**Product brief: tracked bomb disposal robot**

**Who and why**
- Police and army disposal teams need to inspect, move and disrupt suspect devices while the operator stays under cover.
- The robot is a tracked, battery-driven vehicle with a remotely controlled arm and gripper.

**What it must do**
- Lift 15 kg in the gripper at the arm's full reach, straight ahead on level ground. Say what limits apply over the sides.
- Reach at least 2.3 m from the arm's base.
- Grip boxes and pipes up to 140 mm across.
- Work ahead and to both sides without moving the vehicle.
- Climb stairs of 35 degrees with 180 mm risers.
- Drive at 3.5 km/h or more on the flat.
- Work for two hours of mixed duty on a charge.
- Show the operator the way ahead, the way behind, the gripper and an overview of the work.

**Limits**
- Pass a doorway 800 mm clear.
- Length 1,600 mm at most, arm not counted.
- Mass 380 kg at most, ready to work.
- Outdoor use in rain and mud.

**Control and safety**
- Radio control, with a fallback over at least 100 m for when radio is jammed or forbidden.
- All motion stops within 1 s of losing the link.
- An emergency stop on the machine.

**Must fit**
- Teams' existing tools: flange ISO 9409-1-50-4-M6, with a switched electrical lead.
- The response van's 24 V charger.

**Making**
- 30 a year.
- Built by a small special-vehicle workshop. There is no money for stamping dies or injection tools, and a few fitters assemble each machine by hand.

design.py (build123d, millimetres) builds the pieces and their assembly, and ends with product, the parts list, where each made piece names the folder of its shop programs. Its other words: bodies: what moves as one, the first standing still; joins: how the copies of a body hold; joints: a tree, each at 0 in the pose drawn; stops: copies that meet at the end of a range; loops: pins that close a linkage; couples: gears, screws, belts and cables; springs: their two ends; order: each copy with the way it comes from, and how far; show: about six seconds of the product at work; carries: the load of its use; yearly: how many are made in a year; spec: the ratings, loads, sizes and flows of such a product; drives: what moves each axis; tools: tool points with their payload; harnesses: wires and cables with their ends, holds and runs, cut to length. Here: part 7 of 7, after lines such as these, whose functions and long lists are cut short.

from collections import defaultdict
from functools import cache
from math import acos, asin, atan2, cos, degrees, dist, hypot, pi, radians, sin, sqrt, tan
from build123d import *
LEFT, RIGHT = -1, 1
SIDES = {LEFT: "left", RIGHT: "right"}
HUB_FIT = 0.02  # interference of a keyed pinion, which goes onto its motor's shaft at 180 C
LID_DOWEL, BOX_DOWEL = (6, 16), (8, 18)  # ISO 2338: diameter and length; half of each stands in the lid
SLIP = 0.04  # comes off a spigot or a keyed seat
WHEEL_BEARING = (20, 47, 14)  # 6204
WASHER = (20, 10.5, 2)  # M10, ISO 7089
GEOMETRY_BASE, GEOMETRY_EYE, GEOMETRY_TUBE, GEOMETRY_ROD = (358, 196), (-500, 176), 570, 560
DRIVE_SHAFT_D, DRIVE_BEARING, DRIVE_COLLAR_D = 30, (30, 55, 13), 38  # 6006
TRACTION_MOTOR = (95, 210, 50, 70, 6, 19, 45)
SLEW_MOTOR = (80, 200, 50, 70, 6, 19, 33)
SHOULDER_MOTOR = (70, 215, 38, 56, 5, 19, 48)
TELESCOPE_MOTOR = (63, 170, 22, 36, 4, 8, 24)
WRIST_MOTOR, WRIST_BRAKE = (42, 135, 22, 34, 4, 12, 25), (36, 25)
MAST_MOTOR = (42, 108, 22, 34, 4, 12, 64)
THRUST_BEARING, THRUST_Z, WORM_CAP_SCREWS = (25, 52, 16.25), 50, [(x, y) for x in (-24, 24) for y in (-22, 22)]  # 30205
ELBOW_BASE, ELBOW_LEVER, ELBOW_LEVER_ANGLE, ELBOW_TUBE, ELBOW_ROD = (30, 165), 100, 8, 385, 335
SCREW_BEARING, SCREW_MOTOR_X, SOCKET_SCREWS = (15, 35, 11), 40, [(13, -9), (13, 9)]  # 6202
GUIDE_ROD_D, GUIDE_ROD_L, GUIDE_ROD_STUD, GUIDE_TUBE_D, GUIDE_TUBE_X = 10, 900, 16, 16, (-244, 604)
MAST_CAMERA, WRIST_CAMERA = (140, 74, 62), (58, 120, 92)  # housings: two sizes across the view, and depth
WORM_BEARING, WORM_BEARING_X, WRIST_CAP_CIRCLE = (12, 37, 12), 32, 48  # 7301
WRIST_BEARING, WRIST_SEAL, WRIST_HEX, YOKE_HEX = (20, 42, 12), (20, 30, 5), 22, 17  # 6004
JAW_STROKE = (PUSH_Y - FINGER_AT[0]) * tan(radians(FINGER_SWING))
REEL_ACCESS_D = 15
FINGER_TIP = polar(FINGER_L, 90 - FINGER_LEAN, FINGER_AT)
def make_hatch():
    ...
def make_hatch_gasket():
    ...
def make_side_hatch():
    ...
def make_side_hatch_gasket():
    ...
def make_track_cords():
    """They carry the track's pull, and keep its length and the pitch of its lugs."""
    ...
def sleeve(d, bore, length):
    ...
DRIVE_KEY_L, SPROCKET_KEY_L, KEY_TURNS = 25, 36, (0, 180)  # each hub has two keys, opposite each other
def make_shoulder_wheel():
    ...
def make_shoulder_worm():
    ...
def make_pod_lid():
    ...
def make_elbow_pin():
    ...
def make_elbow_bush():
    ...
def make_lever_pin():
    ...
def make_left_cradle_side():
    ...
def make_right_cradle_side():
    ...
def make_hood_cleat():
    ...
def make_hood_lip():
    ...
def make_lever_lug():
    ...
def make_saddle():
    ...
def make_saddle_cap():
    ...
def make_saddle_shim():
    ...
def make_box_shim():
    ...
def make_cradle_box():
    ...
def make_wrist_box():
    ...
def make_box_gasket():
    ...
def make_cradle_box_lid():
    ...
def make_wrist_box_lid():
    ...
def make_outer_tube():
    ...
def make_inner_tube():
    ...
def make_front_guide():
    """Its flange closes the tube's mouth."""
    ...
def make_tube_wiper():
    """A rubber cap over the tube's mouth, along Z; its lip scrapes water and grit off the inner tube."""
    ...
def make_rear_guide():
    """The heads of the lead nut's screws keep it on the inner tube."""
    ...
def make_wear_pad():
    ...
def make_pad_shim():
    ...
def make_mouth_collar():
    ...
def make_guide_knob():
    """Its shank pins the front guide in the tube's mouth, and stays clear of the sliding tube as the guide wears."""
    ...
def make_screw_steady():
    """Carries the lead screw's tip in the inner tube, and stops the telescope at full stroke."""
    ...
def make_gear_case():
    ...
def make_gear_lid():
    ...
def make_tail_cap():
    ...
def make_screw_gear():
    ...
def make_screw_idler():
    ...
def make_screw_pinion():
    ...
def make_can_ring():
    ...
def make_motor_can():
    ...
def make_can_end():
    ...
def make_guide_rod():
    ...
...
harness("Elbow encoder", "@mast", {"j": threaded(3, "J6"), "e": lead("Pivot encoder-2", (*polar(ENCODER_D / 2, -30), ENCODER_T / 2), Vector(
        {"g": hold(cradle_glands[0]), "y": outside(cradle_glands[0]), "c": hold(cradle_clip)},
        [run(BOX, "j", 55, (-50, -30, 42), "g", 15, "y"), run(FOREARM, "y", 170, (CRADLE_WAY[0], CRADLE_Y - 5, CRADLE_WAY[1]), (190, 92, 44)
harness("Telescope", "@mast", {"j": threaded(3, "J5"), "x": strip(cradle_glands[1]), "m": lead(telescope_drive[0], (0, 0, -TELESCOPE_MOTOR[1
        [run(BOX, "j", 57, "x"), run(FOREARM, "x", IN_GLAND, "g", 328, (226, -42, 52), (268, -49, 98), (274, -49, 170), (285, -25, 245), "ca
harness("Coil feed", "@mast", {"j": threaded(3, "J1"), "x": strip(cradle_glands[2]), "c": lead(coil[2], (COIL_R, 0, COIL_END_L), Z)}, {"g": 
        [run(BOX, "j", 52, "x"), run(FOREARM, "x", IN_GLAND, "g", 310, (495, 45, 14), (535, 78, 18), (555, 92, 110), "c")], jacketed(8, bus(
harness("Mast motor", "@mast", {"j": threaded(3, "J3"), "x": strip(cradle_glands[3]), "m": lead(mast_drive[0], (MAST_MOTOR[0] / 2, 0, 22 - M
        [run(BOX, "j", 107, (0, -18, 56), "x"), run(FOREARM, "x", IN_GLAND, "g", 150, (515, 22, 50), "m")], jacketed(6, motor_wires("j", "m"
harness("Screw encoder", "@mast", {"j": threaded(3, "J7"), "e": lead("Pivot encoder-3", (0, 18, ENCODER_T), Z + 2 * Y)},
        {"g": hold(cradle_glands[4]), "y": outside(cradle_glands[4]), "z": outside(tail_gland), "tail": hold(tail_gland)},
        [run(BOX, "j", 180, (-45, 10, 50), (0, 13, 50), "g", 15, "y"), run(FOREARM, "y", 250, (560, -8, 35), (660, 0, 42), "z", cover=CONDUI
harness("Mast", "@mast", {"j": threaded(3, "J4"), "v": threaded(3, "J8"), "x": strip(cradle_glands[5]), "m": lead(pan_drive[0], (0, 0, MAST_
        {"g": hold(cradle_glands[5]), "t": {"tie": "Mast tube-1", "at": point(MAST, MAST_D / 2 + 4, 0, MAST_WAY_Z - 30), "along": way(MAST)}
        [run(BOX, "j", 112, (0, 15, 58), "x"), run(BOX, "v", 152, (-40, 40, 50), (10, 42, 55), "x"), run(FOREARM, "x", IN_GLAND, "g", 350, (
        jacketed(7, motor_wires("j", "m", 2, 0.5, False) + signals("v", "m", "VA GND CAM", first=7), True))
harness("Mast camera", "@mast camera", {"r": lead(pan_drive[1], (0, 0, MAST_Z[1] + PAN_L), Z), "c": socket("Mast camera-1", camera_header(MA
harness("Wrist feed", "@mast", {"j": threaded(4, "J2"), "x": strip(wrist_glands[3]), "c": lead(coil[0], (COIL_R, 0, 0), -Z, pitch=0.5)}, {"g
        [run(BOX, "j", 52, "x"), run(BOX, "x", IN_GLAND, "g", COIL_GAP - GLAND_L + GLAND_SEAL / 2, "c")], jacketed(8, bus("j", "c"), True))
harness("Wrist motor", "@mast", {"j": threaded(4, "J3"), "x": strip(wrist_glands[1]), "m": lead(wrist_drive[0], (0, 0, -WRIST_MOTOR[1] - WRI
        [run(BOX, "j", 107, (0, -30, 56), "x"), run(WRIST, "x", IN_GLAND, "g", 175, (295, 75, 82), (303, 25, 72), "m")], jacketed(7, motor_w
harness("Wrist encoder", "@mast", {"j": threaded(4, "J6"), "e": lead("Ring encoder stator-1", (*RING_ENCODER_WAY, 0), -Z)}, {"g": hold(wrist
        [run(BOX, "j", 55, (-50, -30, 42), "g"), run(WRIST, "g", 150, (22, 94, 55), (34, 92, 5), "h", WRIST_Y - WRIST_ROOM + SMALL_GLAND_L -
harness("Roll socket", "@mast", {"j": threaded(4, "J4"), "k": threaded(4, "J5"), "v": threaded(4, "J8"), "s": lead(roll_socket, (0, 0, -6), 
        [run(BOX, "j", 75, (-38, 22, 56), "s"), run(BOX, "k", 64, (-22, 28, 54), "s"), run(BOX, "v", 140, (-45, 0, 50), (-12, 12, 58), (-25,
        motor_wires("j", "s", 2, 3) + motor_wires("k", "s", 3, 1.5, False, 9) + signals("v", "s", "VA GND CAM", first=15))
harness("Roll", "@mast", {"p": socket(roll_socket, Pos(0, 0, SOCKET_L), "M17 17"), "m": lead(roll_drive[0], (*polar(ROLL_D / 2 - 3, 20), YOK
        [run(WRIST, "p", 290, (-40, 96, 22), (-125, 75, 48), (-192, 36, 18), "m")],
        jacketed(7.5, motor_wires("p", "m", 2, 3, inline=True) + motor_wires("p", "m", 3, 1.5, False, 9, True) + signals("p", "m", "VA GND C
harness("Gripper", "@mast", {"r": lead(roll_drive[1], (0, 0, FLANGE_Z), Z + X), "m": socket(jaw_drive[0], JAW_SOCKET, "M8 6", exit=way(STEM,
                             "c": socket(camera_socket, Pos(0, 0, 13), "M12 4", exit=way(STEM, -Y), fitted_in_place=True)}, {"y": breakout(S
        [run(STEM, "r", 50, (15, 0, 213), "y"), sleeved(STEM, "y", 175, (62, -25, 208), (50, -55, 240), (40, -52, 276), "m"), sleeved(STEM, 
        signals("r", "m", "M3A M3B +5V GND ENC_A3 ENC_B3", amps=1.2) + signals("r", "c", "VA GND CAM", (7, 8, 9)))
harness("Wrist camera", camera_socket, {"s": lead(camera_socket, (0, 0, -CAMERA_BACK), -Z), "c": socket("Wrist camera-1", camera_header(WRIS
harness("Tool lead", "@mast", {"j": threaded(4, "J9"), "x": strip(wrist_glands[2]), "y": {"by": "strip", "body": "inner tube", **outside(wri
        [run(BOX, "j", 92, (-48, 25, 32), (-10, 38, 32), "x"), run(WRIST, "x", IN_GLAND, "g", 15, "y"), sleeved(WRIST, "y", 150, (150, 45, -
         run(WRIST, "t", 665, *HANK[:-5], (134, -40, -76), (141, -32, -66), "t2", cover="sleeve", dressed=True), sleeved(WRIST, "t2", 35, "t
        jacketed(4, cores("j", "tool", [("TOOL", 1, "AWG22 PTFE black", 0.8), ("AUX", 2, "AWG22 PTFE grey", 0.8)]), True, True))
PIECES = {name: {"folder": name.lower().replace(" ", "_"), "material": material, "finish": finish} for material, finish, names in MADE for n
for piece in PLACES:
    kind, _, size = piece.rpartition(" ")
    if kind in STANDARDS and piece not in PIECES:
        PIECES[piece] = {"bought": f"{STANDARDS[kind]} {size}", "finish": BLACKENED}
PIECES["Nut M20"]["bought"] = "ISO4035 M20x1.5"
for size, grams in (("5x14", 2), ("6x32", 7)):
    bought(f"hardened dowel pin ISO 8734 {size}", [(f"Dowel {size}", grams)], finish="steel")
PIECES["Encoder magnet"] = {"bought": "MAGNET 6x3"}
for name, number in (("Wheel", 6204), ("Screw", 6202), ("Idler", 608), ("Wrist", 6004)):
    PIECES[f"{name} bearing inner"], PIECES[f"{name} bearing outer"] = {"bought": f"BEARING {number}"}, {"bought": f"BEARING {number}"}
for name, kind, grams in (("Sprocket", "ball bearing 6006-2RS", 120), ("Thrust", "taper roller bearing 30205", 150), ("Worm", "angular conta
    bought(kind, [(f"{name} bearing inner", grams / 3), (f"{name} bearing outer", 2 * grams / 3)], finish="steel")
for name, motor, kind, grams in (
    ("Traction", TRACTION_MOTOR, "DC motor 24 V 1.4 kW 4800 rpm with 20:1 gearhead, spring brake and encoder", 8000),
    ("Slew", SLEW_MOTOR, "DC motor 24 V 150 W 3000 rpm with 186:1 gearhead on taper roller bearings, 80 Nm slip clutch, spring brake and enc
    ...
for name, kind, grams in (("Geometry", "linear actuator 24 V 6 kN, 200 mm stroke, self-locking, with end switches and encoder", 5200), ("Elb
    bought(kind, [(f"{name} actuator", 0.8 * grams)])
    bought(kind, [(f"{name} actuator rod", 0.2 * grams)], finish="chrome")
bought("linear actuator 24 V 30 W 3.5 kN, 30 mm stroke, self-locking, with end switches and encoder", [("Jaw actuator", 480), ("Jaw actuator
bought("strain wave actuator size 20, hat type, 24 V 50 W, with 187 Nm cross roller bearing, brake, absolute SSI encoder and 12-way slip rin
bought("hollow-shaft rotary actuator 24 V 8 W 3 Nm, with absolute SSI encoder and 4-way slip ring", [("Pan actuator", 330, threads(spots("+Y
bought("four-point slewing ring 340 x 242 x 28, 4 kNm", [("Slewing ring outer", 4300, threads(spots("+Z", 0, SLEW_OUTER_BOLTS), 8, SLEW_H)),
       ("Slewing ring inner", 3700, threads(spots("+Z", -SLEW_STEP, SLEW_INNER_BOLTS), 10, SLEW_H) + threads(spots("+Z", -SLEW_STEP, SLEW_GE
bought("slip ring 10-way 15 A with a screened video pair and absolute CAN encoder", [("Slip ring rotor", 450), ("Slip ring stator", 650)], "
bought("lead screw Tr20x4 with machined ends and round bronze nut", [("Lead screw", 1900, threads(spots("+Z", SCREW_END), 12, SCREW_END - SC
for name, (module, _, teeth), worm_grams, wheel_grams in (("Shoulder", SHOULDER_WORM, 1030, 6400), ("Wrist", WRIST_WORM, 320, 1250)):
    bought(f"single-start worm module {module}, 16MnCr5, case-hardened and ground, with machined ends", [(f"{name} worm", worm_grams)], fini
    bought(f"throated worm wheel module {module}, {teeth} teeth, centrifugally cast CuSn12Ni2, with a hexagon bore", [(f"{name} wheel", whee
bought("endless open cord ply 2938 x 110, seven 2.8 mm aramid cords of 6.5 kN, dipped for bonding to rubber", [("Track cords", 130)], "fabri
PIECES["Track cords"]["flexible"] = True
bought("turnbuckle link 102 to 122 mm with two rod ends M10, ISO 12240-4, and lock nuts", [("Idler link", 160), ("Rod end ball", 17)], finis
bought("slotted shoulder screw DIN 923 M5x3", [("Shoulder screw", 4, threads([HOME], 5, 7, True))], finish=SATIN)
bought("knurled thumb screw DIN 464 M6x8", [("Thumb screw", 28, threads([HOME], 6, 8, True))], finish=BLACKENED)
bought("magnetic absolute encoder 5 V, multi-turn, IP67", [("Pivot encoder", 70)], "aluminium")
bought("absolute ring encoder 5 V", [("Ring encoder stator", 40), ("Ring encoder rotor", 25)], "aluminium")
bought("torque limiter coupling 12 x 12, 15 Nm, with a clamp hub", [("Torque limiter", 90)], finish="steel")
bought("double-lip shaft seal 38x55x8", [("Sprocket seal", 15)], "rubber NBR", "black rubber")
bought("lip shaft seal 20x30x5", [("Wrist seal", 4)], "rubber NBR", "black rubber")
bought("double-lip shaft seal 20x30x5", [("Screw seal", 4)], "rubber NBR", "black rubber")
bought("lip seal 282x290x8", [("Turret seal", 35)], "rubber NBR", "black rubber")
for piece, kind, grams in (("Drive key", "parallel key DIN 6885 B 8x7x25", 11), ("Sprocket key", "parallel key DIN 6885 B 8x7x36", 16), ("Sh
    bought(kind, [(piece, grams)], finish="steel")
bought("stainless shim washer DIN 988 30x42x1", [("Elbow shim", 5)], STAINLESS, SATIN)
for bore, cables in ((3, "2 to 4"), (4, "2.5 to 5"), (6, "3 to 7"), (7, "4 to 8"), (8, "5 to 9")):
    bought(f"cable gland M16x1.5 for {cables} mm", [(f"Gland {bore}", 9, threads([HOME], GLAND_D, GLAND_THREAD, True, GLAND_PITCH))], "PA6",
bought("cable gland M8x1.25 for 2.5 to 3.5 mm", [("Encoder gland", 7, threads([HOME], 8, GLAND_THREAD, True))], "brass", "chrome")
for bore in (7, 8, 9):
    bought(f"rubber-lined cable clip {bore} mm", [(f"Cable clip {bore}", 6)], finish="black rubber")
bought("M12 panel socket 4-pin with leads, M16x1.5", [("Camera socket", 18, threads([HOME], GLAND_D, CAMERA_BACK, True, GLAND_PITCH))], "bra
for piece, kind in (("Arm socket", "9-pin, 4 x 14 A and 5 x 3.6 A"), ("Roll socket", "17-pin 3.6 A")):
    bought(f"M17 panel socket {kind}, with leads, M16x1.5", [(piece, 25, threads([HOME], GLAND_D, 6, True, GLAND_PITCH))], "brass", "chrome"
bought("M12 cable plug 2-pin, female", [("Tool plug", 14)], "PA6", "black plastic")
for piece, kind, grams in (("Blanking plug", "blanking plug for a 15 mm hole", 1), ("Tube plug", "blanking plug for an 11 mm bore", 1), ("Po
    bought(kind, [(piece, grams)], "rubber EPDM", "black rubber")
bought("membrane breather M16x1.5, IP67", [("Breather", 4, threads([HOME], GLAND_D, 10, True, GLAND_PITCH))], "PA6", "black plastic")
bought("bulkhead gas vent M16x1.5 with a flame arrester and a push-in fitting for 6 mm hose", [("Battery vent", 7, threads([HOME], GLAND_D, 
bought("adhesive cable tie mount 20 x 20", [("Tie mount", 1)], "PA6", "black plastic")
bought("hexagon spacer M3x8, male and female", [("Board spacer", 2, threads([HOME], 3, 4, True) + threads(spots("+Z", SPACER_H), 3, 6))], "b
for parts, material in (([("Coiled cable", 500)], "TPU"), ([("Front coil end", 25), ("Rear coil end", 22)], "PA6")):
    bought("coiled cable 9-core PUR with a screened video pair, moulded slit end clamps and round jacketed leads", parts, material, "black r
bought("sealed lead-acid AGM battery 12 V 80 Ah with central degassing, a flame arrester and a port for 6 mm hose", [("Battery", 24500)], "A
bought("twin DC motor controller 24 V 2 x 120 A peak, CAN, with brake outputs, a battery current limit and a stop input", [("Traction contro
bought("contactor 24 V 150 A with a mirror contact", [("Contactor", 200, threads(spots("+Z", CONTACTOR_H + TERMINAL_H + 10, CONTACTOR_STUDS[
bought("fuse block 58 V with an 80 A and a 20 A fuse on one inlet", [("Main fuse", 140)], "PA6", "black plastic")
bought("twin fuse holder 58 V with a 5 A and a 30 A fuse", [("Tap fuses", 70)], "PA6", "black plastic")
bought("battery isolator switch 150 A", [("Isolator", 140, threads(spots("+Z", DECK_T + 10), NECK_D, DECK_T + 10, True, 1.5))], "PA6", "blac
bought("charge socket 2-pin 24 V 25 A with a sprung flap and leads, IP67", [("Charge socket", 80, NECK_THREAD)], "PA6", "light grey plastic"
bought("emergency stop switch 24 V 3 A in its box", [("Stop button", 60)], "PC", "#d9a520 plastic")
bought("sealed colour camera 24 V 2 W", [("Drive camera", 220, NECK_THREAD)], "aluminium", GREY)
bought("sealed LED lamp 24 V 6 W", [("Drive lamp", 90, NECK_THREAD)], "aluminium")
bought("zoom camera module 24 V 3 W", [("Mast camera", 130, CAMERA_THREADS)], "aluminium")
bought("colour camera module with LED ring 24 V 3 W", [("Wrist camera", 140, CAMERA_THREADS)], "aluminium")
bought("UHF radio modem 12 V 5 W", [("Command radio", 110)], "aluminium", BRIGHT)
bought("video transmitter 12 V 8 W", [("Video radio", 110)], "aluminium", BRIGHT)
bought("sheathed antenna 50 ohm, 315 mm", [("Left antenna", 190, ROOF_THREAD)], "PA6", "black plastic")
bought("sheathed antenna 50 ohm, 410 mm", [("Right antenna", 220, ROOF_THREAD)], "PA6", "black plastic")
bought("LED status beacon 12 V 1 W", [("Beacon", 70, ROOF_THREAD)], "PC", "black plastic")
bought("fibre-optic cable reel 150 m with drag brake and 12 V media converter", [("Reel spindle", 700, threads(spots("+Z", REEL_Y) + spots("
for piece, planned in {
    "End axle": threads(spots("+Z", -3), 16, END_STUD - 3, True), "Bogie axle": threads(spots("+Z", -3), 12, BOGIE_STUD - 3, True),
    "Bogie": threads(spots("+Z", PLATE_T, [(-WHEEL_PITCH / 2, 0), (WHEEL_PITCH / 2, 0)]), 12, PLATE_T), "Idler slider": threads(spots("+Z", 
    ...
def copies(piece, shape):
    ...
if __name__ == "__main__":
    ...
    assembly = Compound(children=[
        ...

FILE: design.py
        *copies("Lever lug", make_lever_lug()),  # Lever lug
        *copies("Hood lip", make_hood_lip()),  # Hood lip
        *copies("Left cradle side", make_left_cradle_side()),  # Left cradle side
        *copies("Right cradle side", make_right_cradle_side()),  # Right cradle side
        *copies("Elbow bush", make_elbow_bush()),  # Elbow bush
        *copies("Saddle", make_saddle()),  # Saddle
        *copies("Mast stub", make_mast_stub()),  # Mast stub
        *copies("Cradle box", make_cradle_box()),  # Cradle box
        *copies("Hood cleat", make_hood_cleat()),  # Hood cleat
        *copies("Elbow pin", make_elbow_pin()),  # Elbow pin
        *copies("Lever pin", make_lever_pin()),  # Lever pin
        *copies("Rear guide", make_rear_guide()),  # Rear guide
        *copies("Pad shim", make_pad_shim()),  # Pad shim
        *copies("Wear pad", make_wear_pad()),  # Wear pad
        *copies("Screw steady", make_screw_steady()),  # Screw steady
        *copies("Inner tube", make_inner_tube()),  # Inner tube
        *copies("Gear case", make_gear_case()),  # Gear case
        *copies("Screw pinion", make_screw_pinion()),  # Screw pinion
        *copies("Screw gear", make_screw_gear()),  # Screw gear
        *copies("Screw idler", make_screw_idler()),  # Screw idler
        *copies("Gear lid", make_gear_lid()),  # Gear lid
        *copies("Tail cap", make_tail_cap()),  # Tail cap
        *copies("Outer tube", make_outer_tube()),  # Outer tube
        *copies("Mouth collar", make_mouth_collar()),  # Mouth collar
        *copies("Front guide", make_front_guide()),  # Front guide
        *copies("Tube wiper", make_tube_wiper()),  # Tube wiper
        *copies("Guide knob", make_guide_knob()),  # Guide knob
        *copies("Coil bracket", make_coil_bracket()),  # Coil bracket
        *copies("Saddle shim", make_saddle_shim()),  # Saddle shim
        *copies("Box shim", make_box_shim()),  # Box shim
        *copies("Saddle cap", make_saddle_cap()),  # Saddle cap
        *copies("Can ring", make_can_ring()),  # Can ring
        *copies("Motor can", make_motor_can()),  # Motor can
        *copies("Can end", make_can_end()),  # Can end
        *copies("Guide tube", make_guide_tube()),  # Guide tube
        *copies("Wrist housing", make_wrist_housing()),  # Wrist housing
        *copies("Wrist shaft", make_wrist_shaft()),  # Wrist shaft
        *copies("Wrist cap", make_wrist_cap()),  # Wrist cap
        *copies("Wrist lid", make_wrist_lid()),  # Wrist lid
        *copies("Wrist neck", make_wrist_neck()),  # Wrist neck
        *copies("Wrist top plate", make_wrist_top_plate()),  # Wrist top plate
        *copies("Wrist box", make_wrist_box()),  # Wrist box
        *copies("Guide rod", make_guide_rod()),  # Guide rod
        *copies("Crosshead", make_crosshead()),  # Crosshead
        *copies("Stem tube", make_stem_tube()),  # Stem tube
        *copies("Stem yoke", make_stem_yoke()),  # Stem yoke
        *copies("Finger fork", make_finger_fork()),  # Finger fork
        *copies("Push rod", make_push_rod()),  # Push rod
        *copies("Finger", make_finger()),  # Finger
        *copies("Finger pad", make_finger_pad()),  # Finger pad
        *copies("Pad facing", make_pad_facing()),  # Pad facing
        *copies("Finger link", make_finger_link()),  # Finger link
        *copies("Roll plate", make_roll_plate()),  # Roll plate
        *copies("Stem block", make_stem_block()),  # Stem block
        *copies("Wrist camera housing", make_wrist_camera_housing()),  # Wrist camera housing
        *copies("Wrist gasket", make_wrist_gasket()),  # Wrist gasket
        *copies("Wrist bezel", make_wrist_bezel()),  # Wrist bezel
        *copies("Camera window", make_camera_window()),  # Camera window
        *copies("Camera perch", make_camera_perch()),  # Camera perch
        *copies("Yoke arm", make_yoke_arm()),  # Yoke arm
        *copies("Mast knuckle", make_mast_knuckle()),  # Mast knuckle
        *copies("Mast tube", make_mast_tube()),  # Mast tube
        *copies("Mast camera housing", make_mast_camera_housing()),  # Mast camera housing
        *copies("Visor", make_visor()),  # Visor
        *copies("Mast gasket", make_mast_gasket()),  # Mast gasket
        *copies("Mast bezel", make_mast_bezel()),  # Mast bezel
        *copies("Tail plate", make_tail_plate()),  # Tail plate
        *copies("Left upright", make_left_upright()),  # Left upright
        *copies("Right upright", make_right_upright()),  # Right upright
        *copies("Frame top", make_frame_top()),  # Frame top
        *copies("Frame rib", make_frame_rib()),  # Frame rib
        *copies("Fairlead arm", make_fairlead_arm()),  # Fairlead arm
        *copies("Guide pole", make_guide_pole()),  # Guide pole
        *copies("Pole eye", make_pole_eye()),  # Pole eye
        *copies("Pole collar", make_pole_collar()),  # Pole collar
        *copies("Fairlead", make_fairlead()),  # Fairlead
        *copies("Radio housing", make_radio_housing()),  # Radio housing
        *copies("Radio panel", make_radio_panel()),  # Radio panel
        *copies("Pod lid", make_pod_lid()),  # Pod lid
        *copies("Radio gasket", make_radio_gasket()),  # Radio gasket
        *copies("Radio lid", make_radio_lid()),  # Radio lid
        *copies("Box gasket", make_box_gasket()),  # Box gasket
        *copies("Cradle box lid", make_cradle_box_lid()),  # Cradle box lid
        *copies("Wrist box lid", make_wrist_box_lid()),  # Wrist box lid
        *copies("Hatch gasket", make_hatch_gasket()),  # Hatch gasket
        *copies("Hatch", make_hatch()),  # Hatch
        *copies("Side hatch gasket", make_side_hatch_gasket()),  # Side hatch gasket
        *copies("Side hatch", make_side_hatch()),  # Side hatch
        *copies("Sprocket bearing inner", inner_ring(DRIVE_BEARING)),  # Sprocket bearing inner
        *copies("Sprocket bearing outer", outer_ring(DRIVE_BEARING)),  # Sprocket bearing outer
        *copies("Sprocket seal", make_sprocket_seal()),  # Sprocket seal
        *copies("Gear shim", make_gear_shim()),  # Gear shim
        *copies("Drive key", drive_key(DRIVE_KEY_L)),  # Drive key
        *copies("Sprocket key", drive_key(SPROCKET_KEY_L)),  # Sprocket key
        *copies("Traction motor", gearmotor(TRACTION_MOTOR)),  # Traction motor
        *copies("Traction motor shaft", motor_shaft(TRACTION_MOTOR, HUB_FIT)),  # Traction motor shaft
        *copies("Drive lamp", make_drive_lamp()),  # Drive lamp
        *copies("Drive camera", make_drive_camera()),  # Drive camera
        *copies("Board spacer", make_board_spacer()),  # Board spacer
        *copies("Traction controller", make_traction_controller()),  # Traction controller
        *copies("Main fuse", make_main_fuse()),  # Main fuse
        *copies("Tap fuses", make_tap_fuses()),  # Tap fuses
        *copies("Charge socket", make_charge_socket()),  # Charge socket
        *copies("Contactor", make_contactor()),  # Contactor
        *copies("Idler link", make_idler_link()),  # Idler link
        *copies("Washer M10", sleeve(*WASHER)),  # Washer M10
        *copies("Rod end ball", make_rod_end_ball()),  # Rod end ball
        *copies("Wheel bearing inner", inner_ring(WHEEL_BEARING)),  # Wheel bearing inner
        *copies("Wheel bearing outer", outer_ring(WHEEL_BEARING)),  # Wheel bearing outer
        *copies("Geometry actuator", actuator_case(GEOMETRY_TUBE)),  # Geometry actuator
        *copies("Geometry actuator rod", actuator_rod(GEOMETRY_ROD)),  # Geometry actuator rod
        *copies("Track cords", make_track_cords()),  # Track cords
        *copies("Battery", make_battery()),  # Battery
        *copies("Tie mount", make_tie_mount()),  # Tie mount
        *copies("Shoulder wheel", make_shoulder_wheel()),  # Shoulder wheel
        *copies("Shoulder worm", make_shoulder_worm()),  # Shoulder worm
        *copies("Shoulder key", make_shoulder_key()),  # Shoulder key
        *copies("Thrust bearing inner", inner_ring(THRUST_BEARING)),  # Thrust bearing inner
        *copies("Thrust bearing outer", outer_ring(THRUST_BEARING)),  # Thrust bearing outer
        *copies("Elbow actuator", actuator_case(ELBOW_TUBE)),  # Elbow actuator
        *copies("Elbow actuator rod", actuator_rod(ELBOW_ROD)),  # Elbow actuator rod
        *copies("Turret seal", make_turret_seal()),  # Turret seal
        *copies("Slewing ring outer", make_slewing_ring_outer()),  # Slewing ring outer
        *copies("Slewing ring inner", make_slewing_ring_inner()),  # Slewing ring inner
        *copies("Slew motor", gearmotor(SLEW_MOTOR)),  # Slew motor
        *copies("Slew motor shaft", motor_shaft(SLEW_MOTOR, HUB_FIT)),  # Slew motor shaft
        *copies("Isolator", make_isolator()),  # Isolator
        *copies("Shoulder motor", gearmotor(SHOULDER_MOTOR)),  # Shoulder motor
        *copies("Shoulder motor shaft", motor_shaft(SHOULDER_MOTOR, -SLIP)),  # Shoulder motor shaft
        *copies("Slip ring rotor", make_slip_ring_rotor()),  # Slip ring rotor
        *copies("Slip ring stator", make_slip_ring_stator()),  # Slip ring stator
        *copies("Encoder magnet", make_encoder_magnet()),  # Encoder magnet
        *copies("Pivot encoder", make_pivot_encoder()),  # Pivot encoder
        *copies("Turret grommet", make_turret_grommet()),  # Turret grommet
        *copies("Mast motor", gearmotor(MAST_MOTOR)),  # Mast motor
        *copies("Mast motor shaft", motor_shaft(MAST_MOTOR, -SLIP)),  # Mast motor shaft
        *copies("Elbow shim", make_elbow_shim()),  # Elbow shim
        *copies("Lead screw", make_lead_screw()),  # Lead screw
        *copies("Lead nut", make_lead_nut()),  # Lead nut
        *copies("Screw bearing inner", inner_ring(SCREW_BEARING)),  # Screw bearing inner
        *copies("Screw bearing outer", outer_ring(SCREW_BEARING)),  # Screw bearing outer
        *copies("Telescope motor", gearmotor(TELESCOPE_MOTOR)),  # Telescope motor
        *copies("Telescope motor shaft", motor_shaft(TELESCOPE_MOTOR, -SLIP)),  # Telescope motor shaft
        *copies("Screw seal", make_screw_seal()),  # Screw seal
        *copies("Screw key", make_screw_key()),  # Screw key
        *copies("Idler shim", make_idler_shim()),  # Idler shim
        *copies("Idler bearing inner", inner_ring(IDLER_BEARING)),  # Idler bearing inner
        *copies("Idler bearing outer", outer_ring(IDLER_BEARING)),  # Idler bearing outer
        *copies("Tube plug", blanking_plug(GUIDE_ROD_D + 1)),  # Tube plug
        *copies("Front coil end", coil_end(GUIDE_ROD_D)),  # Front coil end
        *copies("Coiled cable", make_coiled_cable()),  # Coiled cable
        *copies("Rear coil end", coil_end(GUIDE_TUBE_D)),  # Rear coil end
        *copies("Worm bearing inner", inner_ring(WORM_BEARING)),  # Worm bearing inner
        *copies("Worm bearing outer", outer_ring(WORM_BEARING)),  # Worm bearing outer
        *copies("Wrist bearing inner", inner_ring(WRIST_BEARING)),  # Wrist bearing inner
        *copies("Wrist bearing outer", outer_ring(WRIST_BEARING)),  # Wrist bearing outer

        *copies("Ring encoder stator", make_ring_encoder_stator()),  # Ring encoder stator
        *copies("Ring encoder rotor", make_ring_encoder_rotor()),  # Ring encoder rotor
        *copies("Wrist wheel", make_wrist_wheel()),  # Wrist wheel
        *copies("Wrist worm", make_wrist_worm()),  # Wrist worm
        *copies("Wrist key", make_wrist_key()),  # Wrist key
        *copies("Wrist seal", make_wrist_seal()),  # Wrist seal
        *copies("Wrist motor", gearmotor(WRIST_MOTOR, WRIST_BRAKE)),  # Wrist motor
        *copies("Wrist motor shaft", motor_shaft(WRIST_MOTOR, 0)),  # Wrist motor shaft
        *copies("Torque limiter", make_torque_limiter()),  # Torque limiter
        *copies("Roll actuator", make_roll_actuator()),  # Roll actuator
        *copies("Roll flange", make_roll_flange()),  # Roll flange
        *copies("Jaw actuator", make_jaw_actuator()),  # Jaw actuator
        *copies("Jaw actuator rod", make_jaw_actuator_rod()),  # Jaw actuator rod
        *copies("Wrist camera", camera_module(WRIST_CAMERA)),  # Wrist camera
        *copies("Camera socket", make_camera_socket()),  # Camera socket
        *copies("Arm socket", arm_socket()),  # Arm socket
        *copies("Roll socket", arm_socket()),  # Roll socket
        *copies("Tool plug", make_tool_plug()),  # Tool plug
        *copies("Shoulder screw", make_shoulder_screw()),  # Shoulder screw
        *copies("Thumb screw", make_thumb_screw()),  # Thumb screw
        *copies("Pan actuator", make_pan_actuator()),  # Pan actuator
        *copies("Pan flange", make_pan_flange()),  # Pan flange
        *copies("Mast camera", camera_module(MAST_CAMERA)),  # Mast camera
        *copies("Reel spindle", make_reel_spindle()),  # Reel spindle
        *copies("Reel drum", make_reel_drum()),  # Reel drum
        *copies("Blanking plug", blanking_plug(REEL_ACCESS_D)),  # Blanking plug
        *copies("Stop button", make_stop_button()),  # Stop button
        *copies("Left antenna", antenna(LEFT)),  # Left antenna
        *copies("Right antenna", antenna(RIGHT)),  # Right antenna
        *copies("Beacon", make_beacon()),  # Beacon
        *copies("Command radio", radio_unit()),  # Command radio
        *copies("Video radio", radio_unit()),  # Video radio
        *copies("Breather", make_breather()),  # Breather
        *copies("Battery vent", make_battery_vent()),  # Battery vent
        *copies("Button screw M3x6", screw("Button", 3, 6)),  # Button screw M3x6
        *copies("Button screw M3x8", screw("Button", 3, 8)),  # Button screw M3x8
        *copies("Button screw M4x8", screw("Button", 4, 8)),  # Button screw M4x8
        *copies("Button screw M4x10", screw("Button", 4, 10)),  # Button screw M4x10
        *copies("Button screw M4x12", screw("Button", 4, 12)),  # Button screw M4x12
        *copies("Button screw M5x10", screw("Button", 5, 10)),  # Button screw M5x10
        *copies("Button screw M5x12", screw("Button", 5, 12)),  # Button screw M5x12
        *copies("Button screw M5x16", screw("Button", 5, 16)),  # Button screw M5x16
        *copies("Button screw M5x20", screw("Button", 5, 20)),  # Button screw M5x20
        *copies("Button screw M6x14", screw("Button", 6, 14)),  # Button screw M6x14
        *copies("Button screw M6x16", screw("Button", 6, 16)),  # Button screw M6x16
        *copies("Button screw M6x20", screw("Button", 6, 20)),  # Button screw M6x20
        *copies("Button screw M6x22", screw("Button", 6, 22)),  # Button screw M6x22
        *copies("Button screw M6x25", screw("Button", 6, 25)),  # Button screw M6x25
        *copies("Button screw M6x40", screw("Button", 6, 40)),  # Button screw M6x40
        *copies("Button screw M6x50", screw("Button", 6, 50)),  # Button screw M6x50
        *copies("Button screw M6x70", screw("Button", 6, 70)),  # Button screw M6x70
        *copies("Button screw M8x12", screw("Button", 8, 12)),  # Button screw M8x12
        *copies("Button screw M8x16", screw("Button", 8, 16)),  # Button screw M8x16
        *copies("Button screw M8x20", screw("Button", 8, 20)),  # Button screw M8x20
        *copies("Button screw M8x25", screw("Button", 8, 25)),  # Button screw M8x25
        *copies("Button screw M8x30", screw("Button", 8, 30)),  # Button screw M8x30
        *copies("Cap screw M3x12", screw("Cap", 3, 12)),  # Cap screw M3x12
        *copies("Cap screw M4x12", screw("Cap", 4, 12)),  # Cap screw M4x12
        *copies("Cap screw M4x16", screw("Cap", 4, 16)),  # Cap screw M4x16
        *copies("Cap screw M4x20", screw("Cap", 4, 20)),  # Cap screw M4x20
        *copies("Cap screw M4x60", screw("Cap", 4, 60)),  # Cap screw M4x60
        *copies("Cap screw M5x16", screw("Cap", 5, 16)),  # Cap screw M5x16
        *copies("Cap screw M5x20", screw("Cap", 5, 20)),  # Cap screw M5x20
        *copies("Cap screw M5x60", screw("Cap", 5, 60)),  # Cap screw M5x60
        *copies("Cap screw M6x12", screw("Cap", 6, 12)),  # Cap screw M6x12
        *copies("Cap screw M6x25", screw("Cap", 6, 25)),  # Cap screw M6x25
        *copies("Cap screw M6x30", screw("Cap", 6, 30)),  # Cap screw M6x30
        *copies("Cap screw M6x80", screw("Cap", 6, 80)),  # Cap screw M6x80
        *copies("Cap screw M8x18", screw("Cap", 8, 18)),  # Cap screw M8x18
        *copies("Cap screw M8x20", screw("Cap", 8, 20)),  # Cap screw M8x20
        *copies("Cap screw M8x30", screw("Cap", 8, 30)),  # Cap screw M8x30
        *copies("Cap screw M8x80", screw("Cap", 8, 80)),  # Cap screw M8x80
        *copies("Cap screw M10x25", screw("Cap", 10, 25)),  # Cap screw M10x25
        *copies("Cap screw M10x30", screw("Cap", 10, 30)),  # Cap screw M10x30
        *copies("Cap screw M10x45", screw("Cap", 10, 45)),  # Cap screw M10x45
        *copies("Cap screw M10x70", screw("Cap", 10, 70)),  # Cap screw M10x70
        *copies("Countersunk screw M3x10", screw("Countersunk", 3, 10)),  # Countersunk screw M3x10
        *copies("Countersunk screw M4x16", screw("Countersunk", 4, 16)),  # Countersunk screw M4x16
        *copies("Countersunk screw M4x25", screw("Countersunk", 4, 25)),  # Countersunk screw M4x25
        *copies("Countersunk screw M5x14", screw("Countersunk", 5, 14)),  # Countersunk screw M5x14
        *copies("Countersunk screw M5x16", screw("Countersunk", 5, 16)),  # Countersunk screw M5x16
        *copies("Countersunk screw M5x25", screw("Countersunk", 5, 25)),  # Countersunk screw M5x25
        *copies("Countersunk screw M6x16", screw("Countersunk", 6, 16)),  # Countersunk screw M6x16
        *copies("Countersunk screw M6x20", screw("Countersunk", 6, 20)),  # Countersunk screw M6x20
        *copies("Countersunk screw M6x25", screw("Countersunk", 6, 25)),  # Countersunk screw M6x25
        *copies("Countersunk screw M8x20", screw("Countersunk", 8, 20)),  # Countersunk screw M8x20
        *copies("Countersunk screw M8x30", screw("Countersunk", 8, 30)),  # Countersunk screw M8x30
        *copies("Countersunk screw M8x35", screw("Countersunk", 8, 35)),  # Countersunk screw M8x35
        *copies("Countersunk screw M10x30", screw("Countersunk", 10, 30)),  # Countersunk screw M10x30
        *copies("Countersunk screw M10x35", screw("Countersunk", 10, 35)),  # Countersunk screw M10x35
        *copies("Hexagon screw M16x35", screw("Hexagon", 16, 35)),  # Hexagon screw M16x35
        *copies("Set screw M6x6", screw("Set", 6, 6)),  # Set screw M6x6
        *copies("Set screw M6x10", screw("Set", 6, 10)),  # Set screw M6x10
        *copies("Set screw M6x20", screw("Set", 6, 20)),  # Set screw M6x20
        *copies("Set screw M8x12", screw("Set", 8, 12)),  # Set screw M8x12
        *copies("Nut M4", nut(4)),  # Nut M4
        *copies("Nut M6", nut(6)),  # Nut M6
        *copies("Nut M10", nut(10)),  # Nut M10
        *copies("Nut M12", nut(12)),  # Nut M12
        *copies("Nut M16", nut(16)),  # Nut M16
        *copies("Nut M20", nut(20)),  # Nut M20
        *copies("Dowel 5x14", dowel(5, 14)),  # Dowel 5x14
        *copies("Dowel 6x12", dowel(6, 12)),  # Dowel 6x12
        *copies("Dowel 6x16", dowel(*LID_DOWEL)),  # Dowel 6x16
        *copies("Dowel 6x20", dowel(6, 20)),  # Dowel 6x20
        *copies("Dowel 6x32", dowel(6, 32)),  # Dowel 6x32
        *copies("Dowel 8x18", dowel(*BOX_DOWEL)),  # Dowel 8x18
        *copies("Dowel 8x32", dowel(8, 32)),  # Dowel 8x32
        *copies("Cable clip 7", cable_clip(7)),  # Cable clip 7
        *copies("Cable clip 8", cable_clip(8)),  # Cable clip 8
        *copies("Cable clip 9", cable_clip(9)),  # Cable clip 9
        *copies("Encoder gland", make_encoder_gland()),  # Encoder gland
        *copies("Gland 3", gland(3)),  # Gland 3
        *copies("Gland 4", gland(4)),  # Gland 4
        *copies("Gland 6", gland(6)),  # Gland 6
        *copies("Gland 7", gland(7)),  # Gland 7
        *copies("Gland 8", gland(8)),  # Gland 8
        *copies("Pod bush", make_pod_bush()),  # Pod bush
        *copies("Mast grommet", make_mast_grommet()),  # Mast grommet
    ])

product = {
    "name": "Tracked bomb disposal robot",
    "yearly": 30,
    "pieces": PIECES,
    "bodies": BODIES,
    "joins": JOINS,
    "joints": JOINTS,
    "stops": STOPS,
    "loops": LOOPS,
    "couples": COUPLES,
    "springs": SPRINGS,
    "harnesses": HARNESSES,
    "drives": [
        *[{"joint": f"{word} track", "by": traction[side], "rated": 110, "peak": 160, "speed": 654, "brake": True} for side, word in SIDES.items()],  # 1.6 Nm an ampere
        {"joint": "track geometry", "by": geometry[LEFT], "rated": 950, "peak": 1400, "speed": 5, "brake": True},  # the right actuator works in step and gives as much again; their screws lock in place of a brake
        {"joint": "turret", "by": slew_drive, "rated": 300, "peak": 450, "speed": 15, "brake": True},
        {"joint": "shoulder", "by": shoulder_drive, "rated": 1000, "peak": 1500, "speed": 6, "brake": True},
        {"joint": "elbow", "by": elbow_drive, "rated": 600, "peak": 770, "speed": 6.5, "brake": True},  # at the ends of its range, where the lever is 48; twice that in the middle
        {"joint": "telescope", "by": telescope_drive, "rated": 1500, "peak": 2500, "speed": 50, "brake": True},  # the lead screw locks in place of a brake
        {"joint": "wrist", "by": wrist_drive, "rated": 180, "peak": 240, "speed": 15, "brake": True},
        {"joint": "gripper roll", "by": roll_drive, "rated": 30, "peak": 70, "speed": 60, "brake": True},
        {"joint": "jaws", "by": jaw_drive, "rated": 3200, "peak": 3500, "speed": 4, "brake": True},  # the actuator's screw locks in place of a brake
        {"joint": "mast", "by": mast_drive, "rated": 15, "peak": 22, "speed": 20, "brake": True},
        {"joint": "camera pan", "by": pan_drive, "rated": 3, "peak": 6, "speed": 60},
    ],
    "tools": [{"on": "Stem block-1", "at": point(STEM, 0, 0, FINGER_TIP[1]), "payload_kg": 15}],  # sideways, or with the undercarriage drawn back, the controller keeps the telescope closed under load
    "carries": [{"on": ["Finger pad-1", "Finger pad-2"], "newtons": 150}],
    "order": robot.steps,
    "show": [
        {"move": {"left track": 180, "right track": 180, "mast": 75, "wrist": -30, "jaws": -JAW_STROKE}, "seconds": 1.4},
        {"move": {"turret": 30, "shoulder": 35, "elbow": 12, "telescope": 450, "camera pan": 25}, "seconds": 1.6},
        {"move": {"gripper roll": 90}, "seconds": 0.6},
        {"move": {"jaws": 6}, "seconds": 0.5},
        {"move": {"turret": -35, "shoulder": -10, "elbow": -15, "telescope": 100, "wrist": 20, "camera pan": -20}, "seconds": 1.8},
    ],
    "spec": {"grams": 330000, "volts": 24},
}
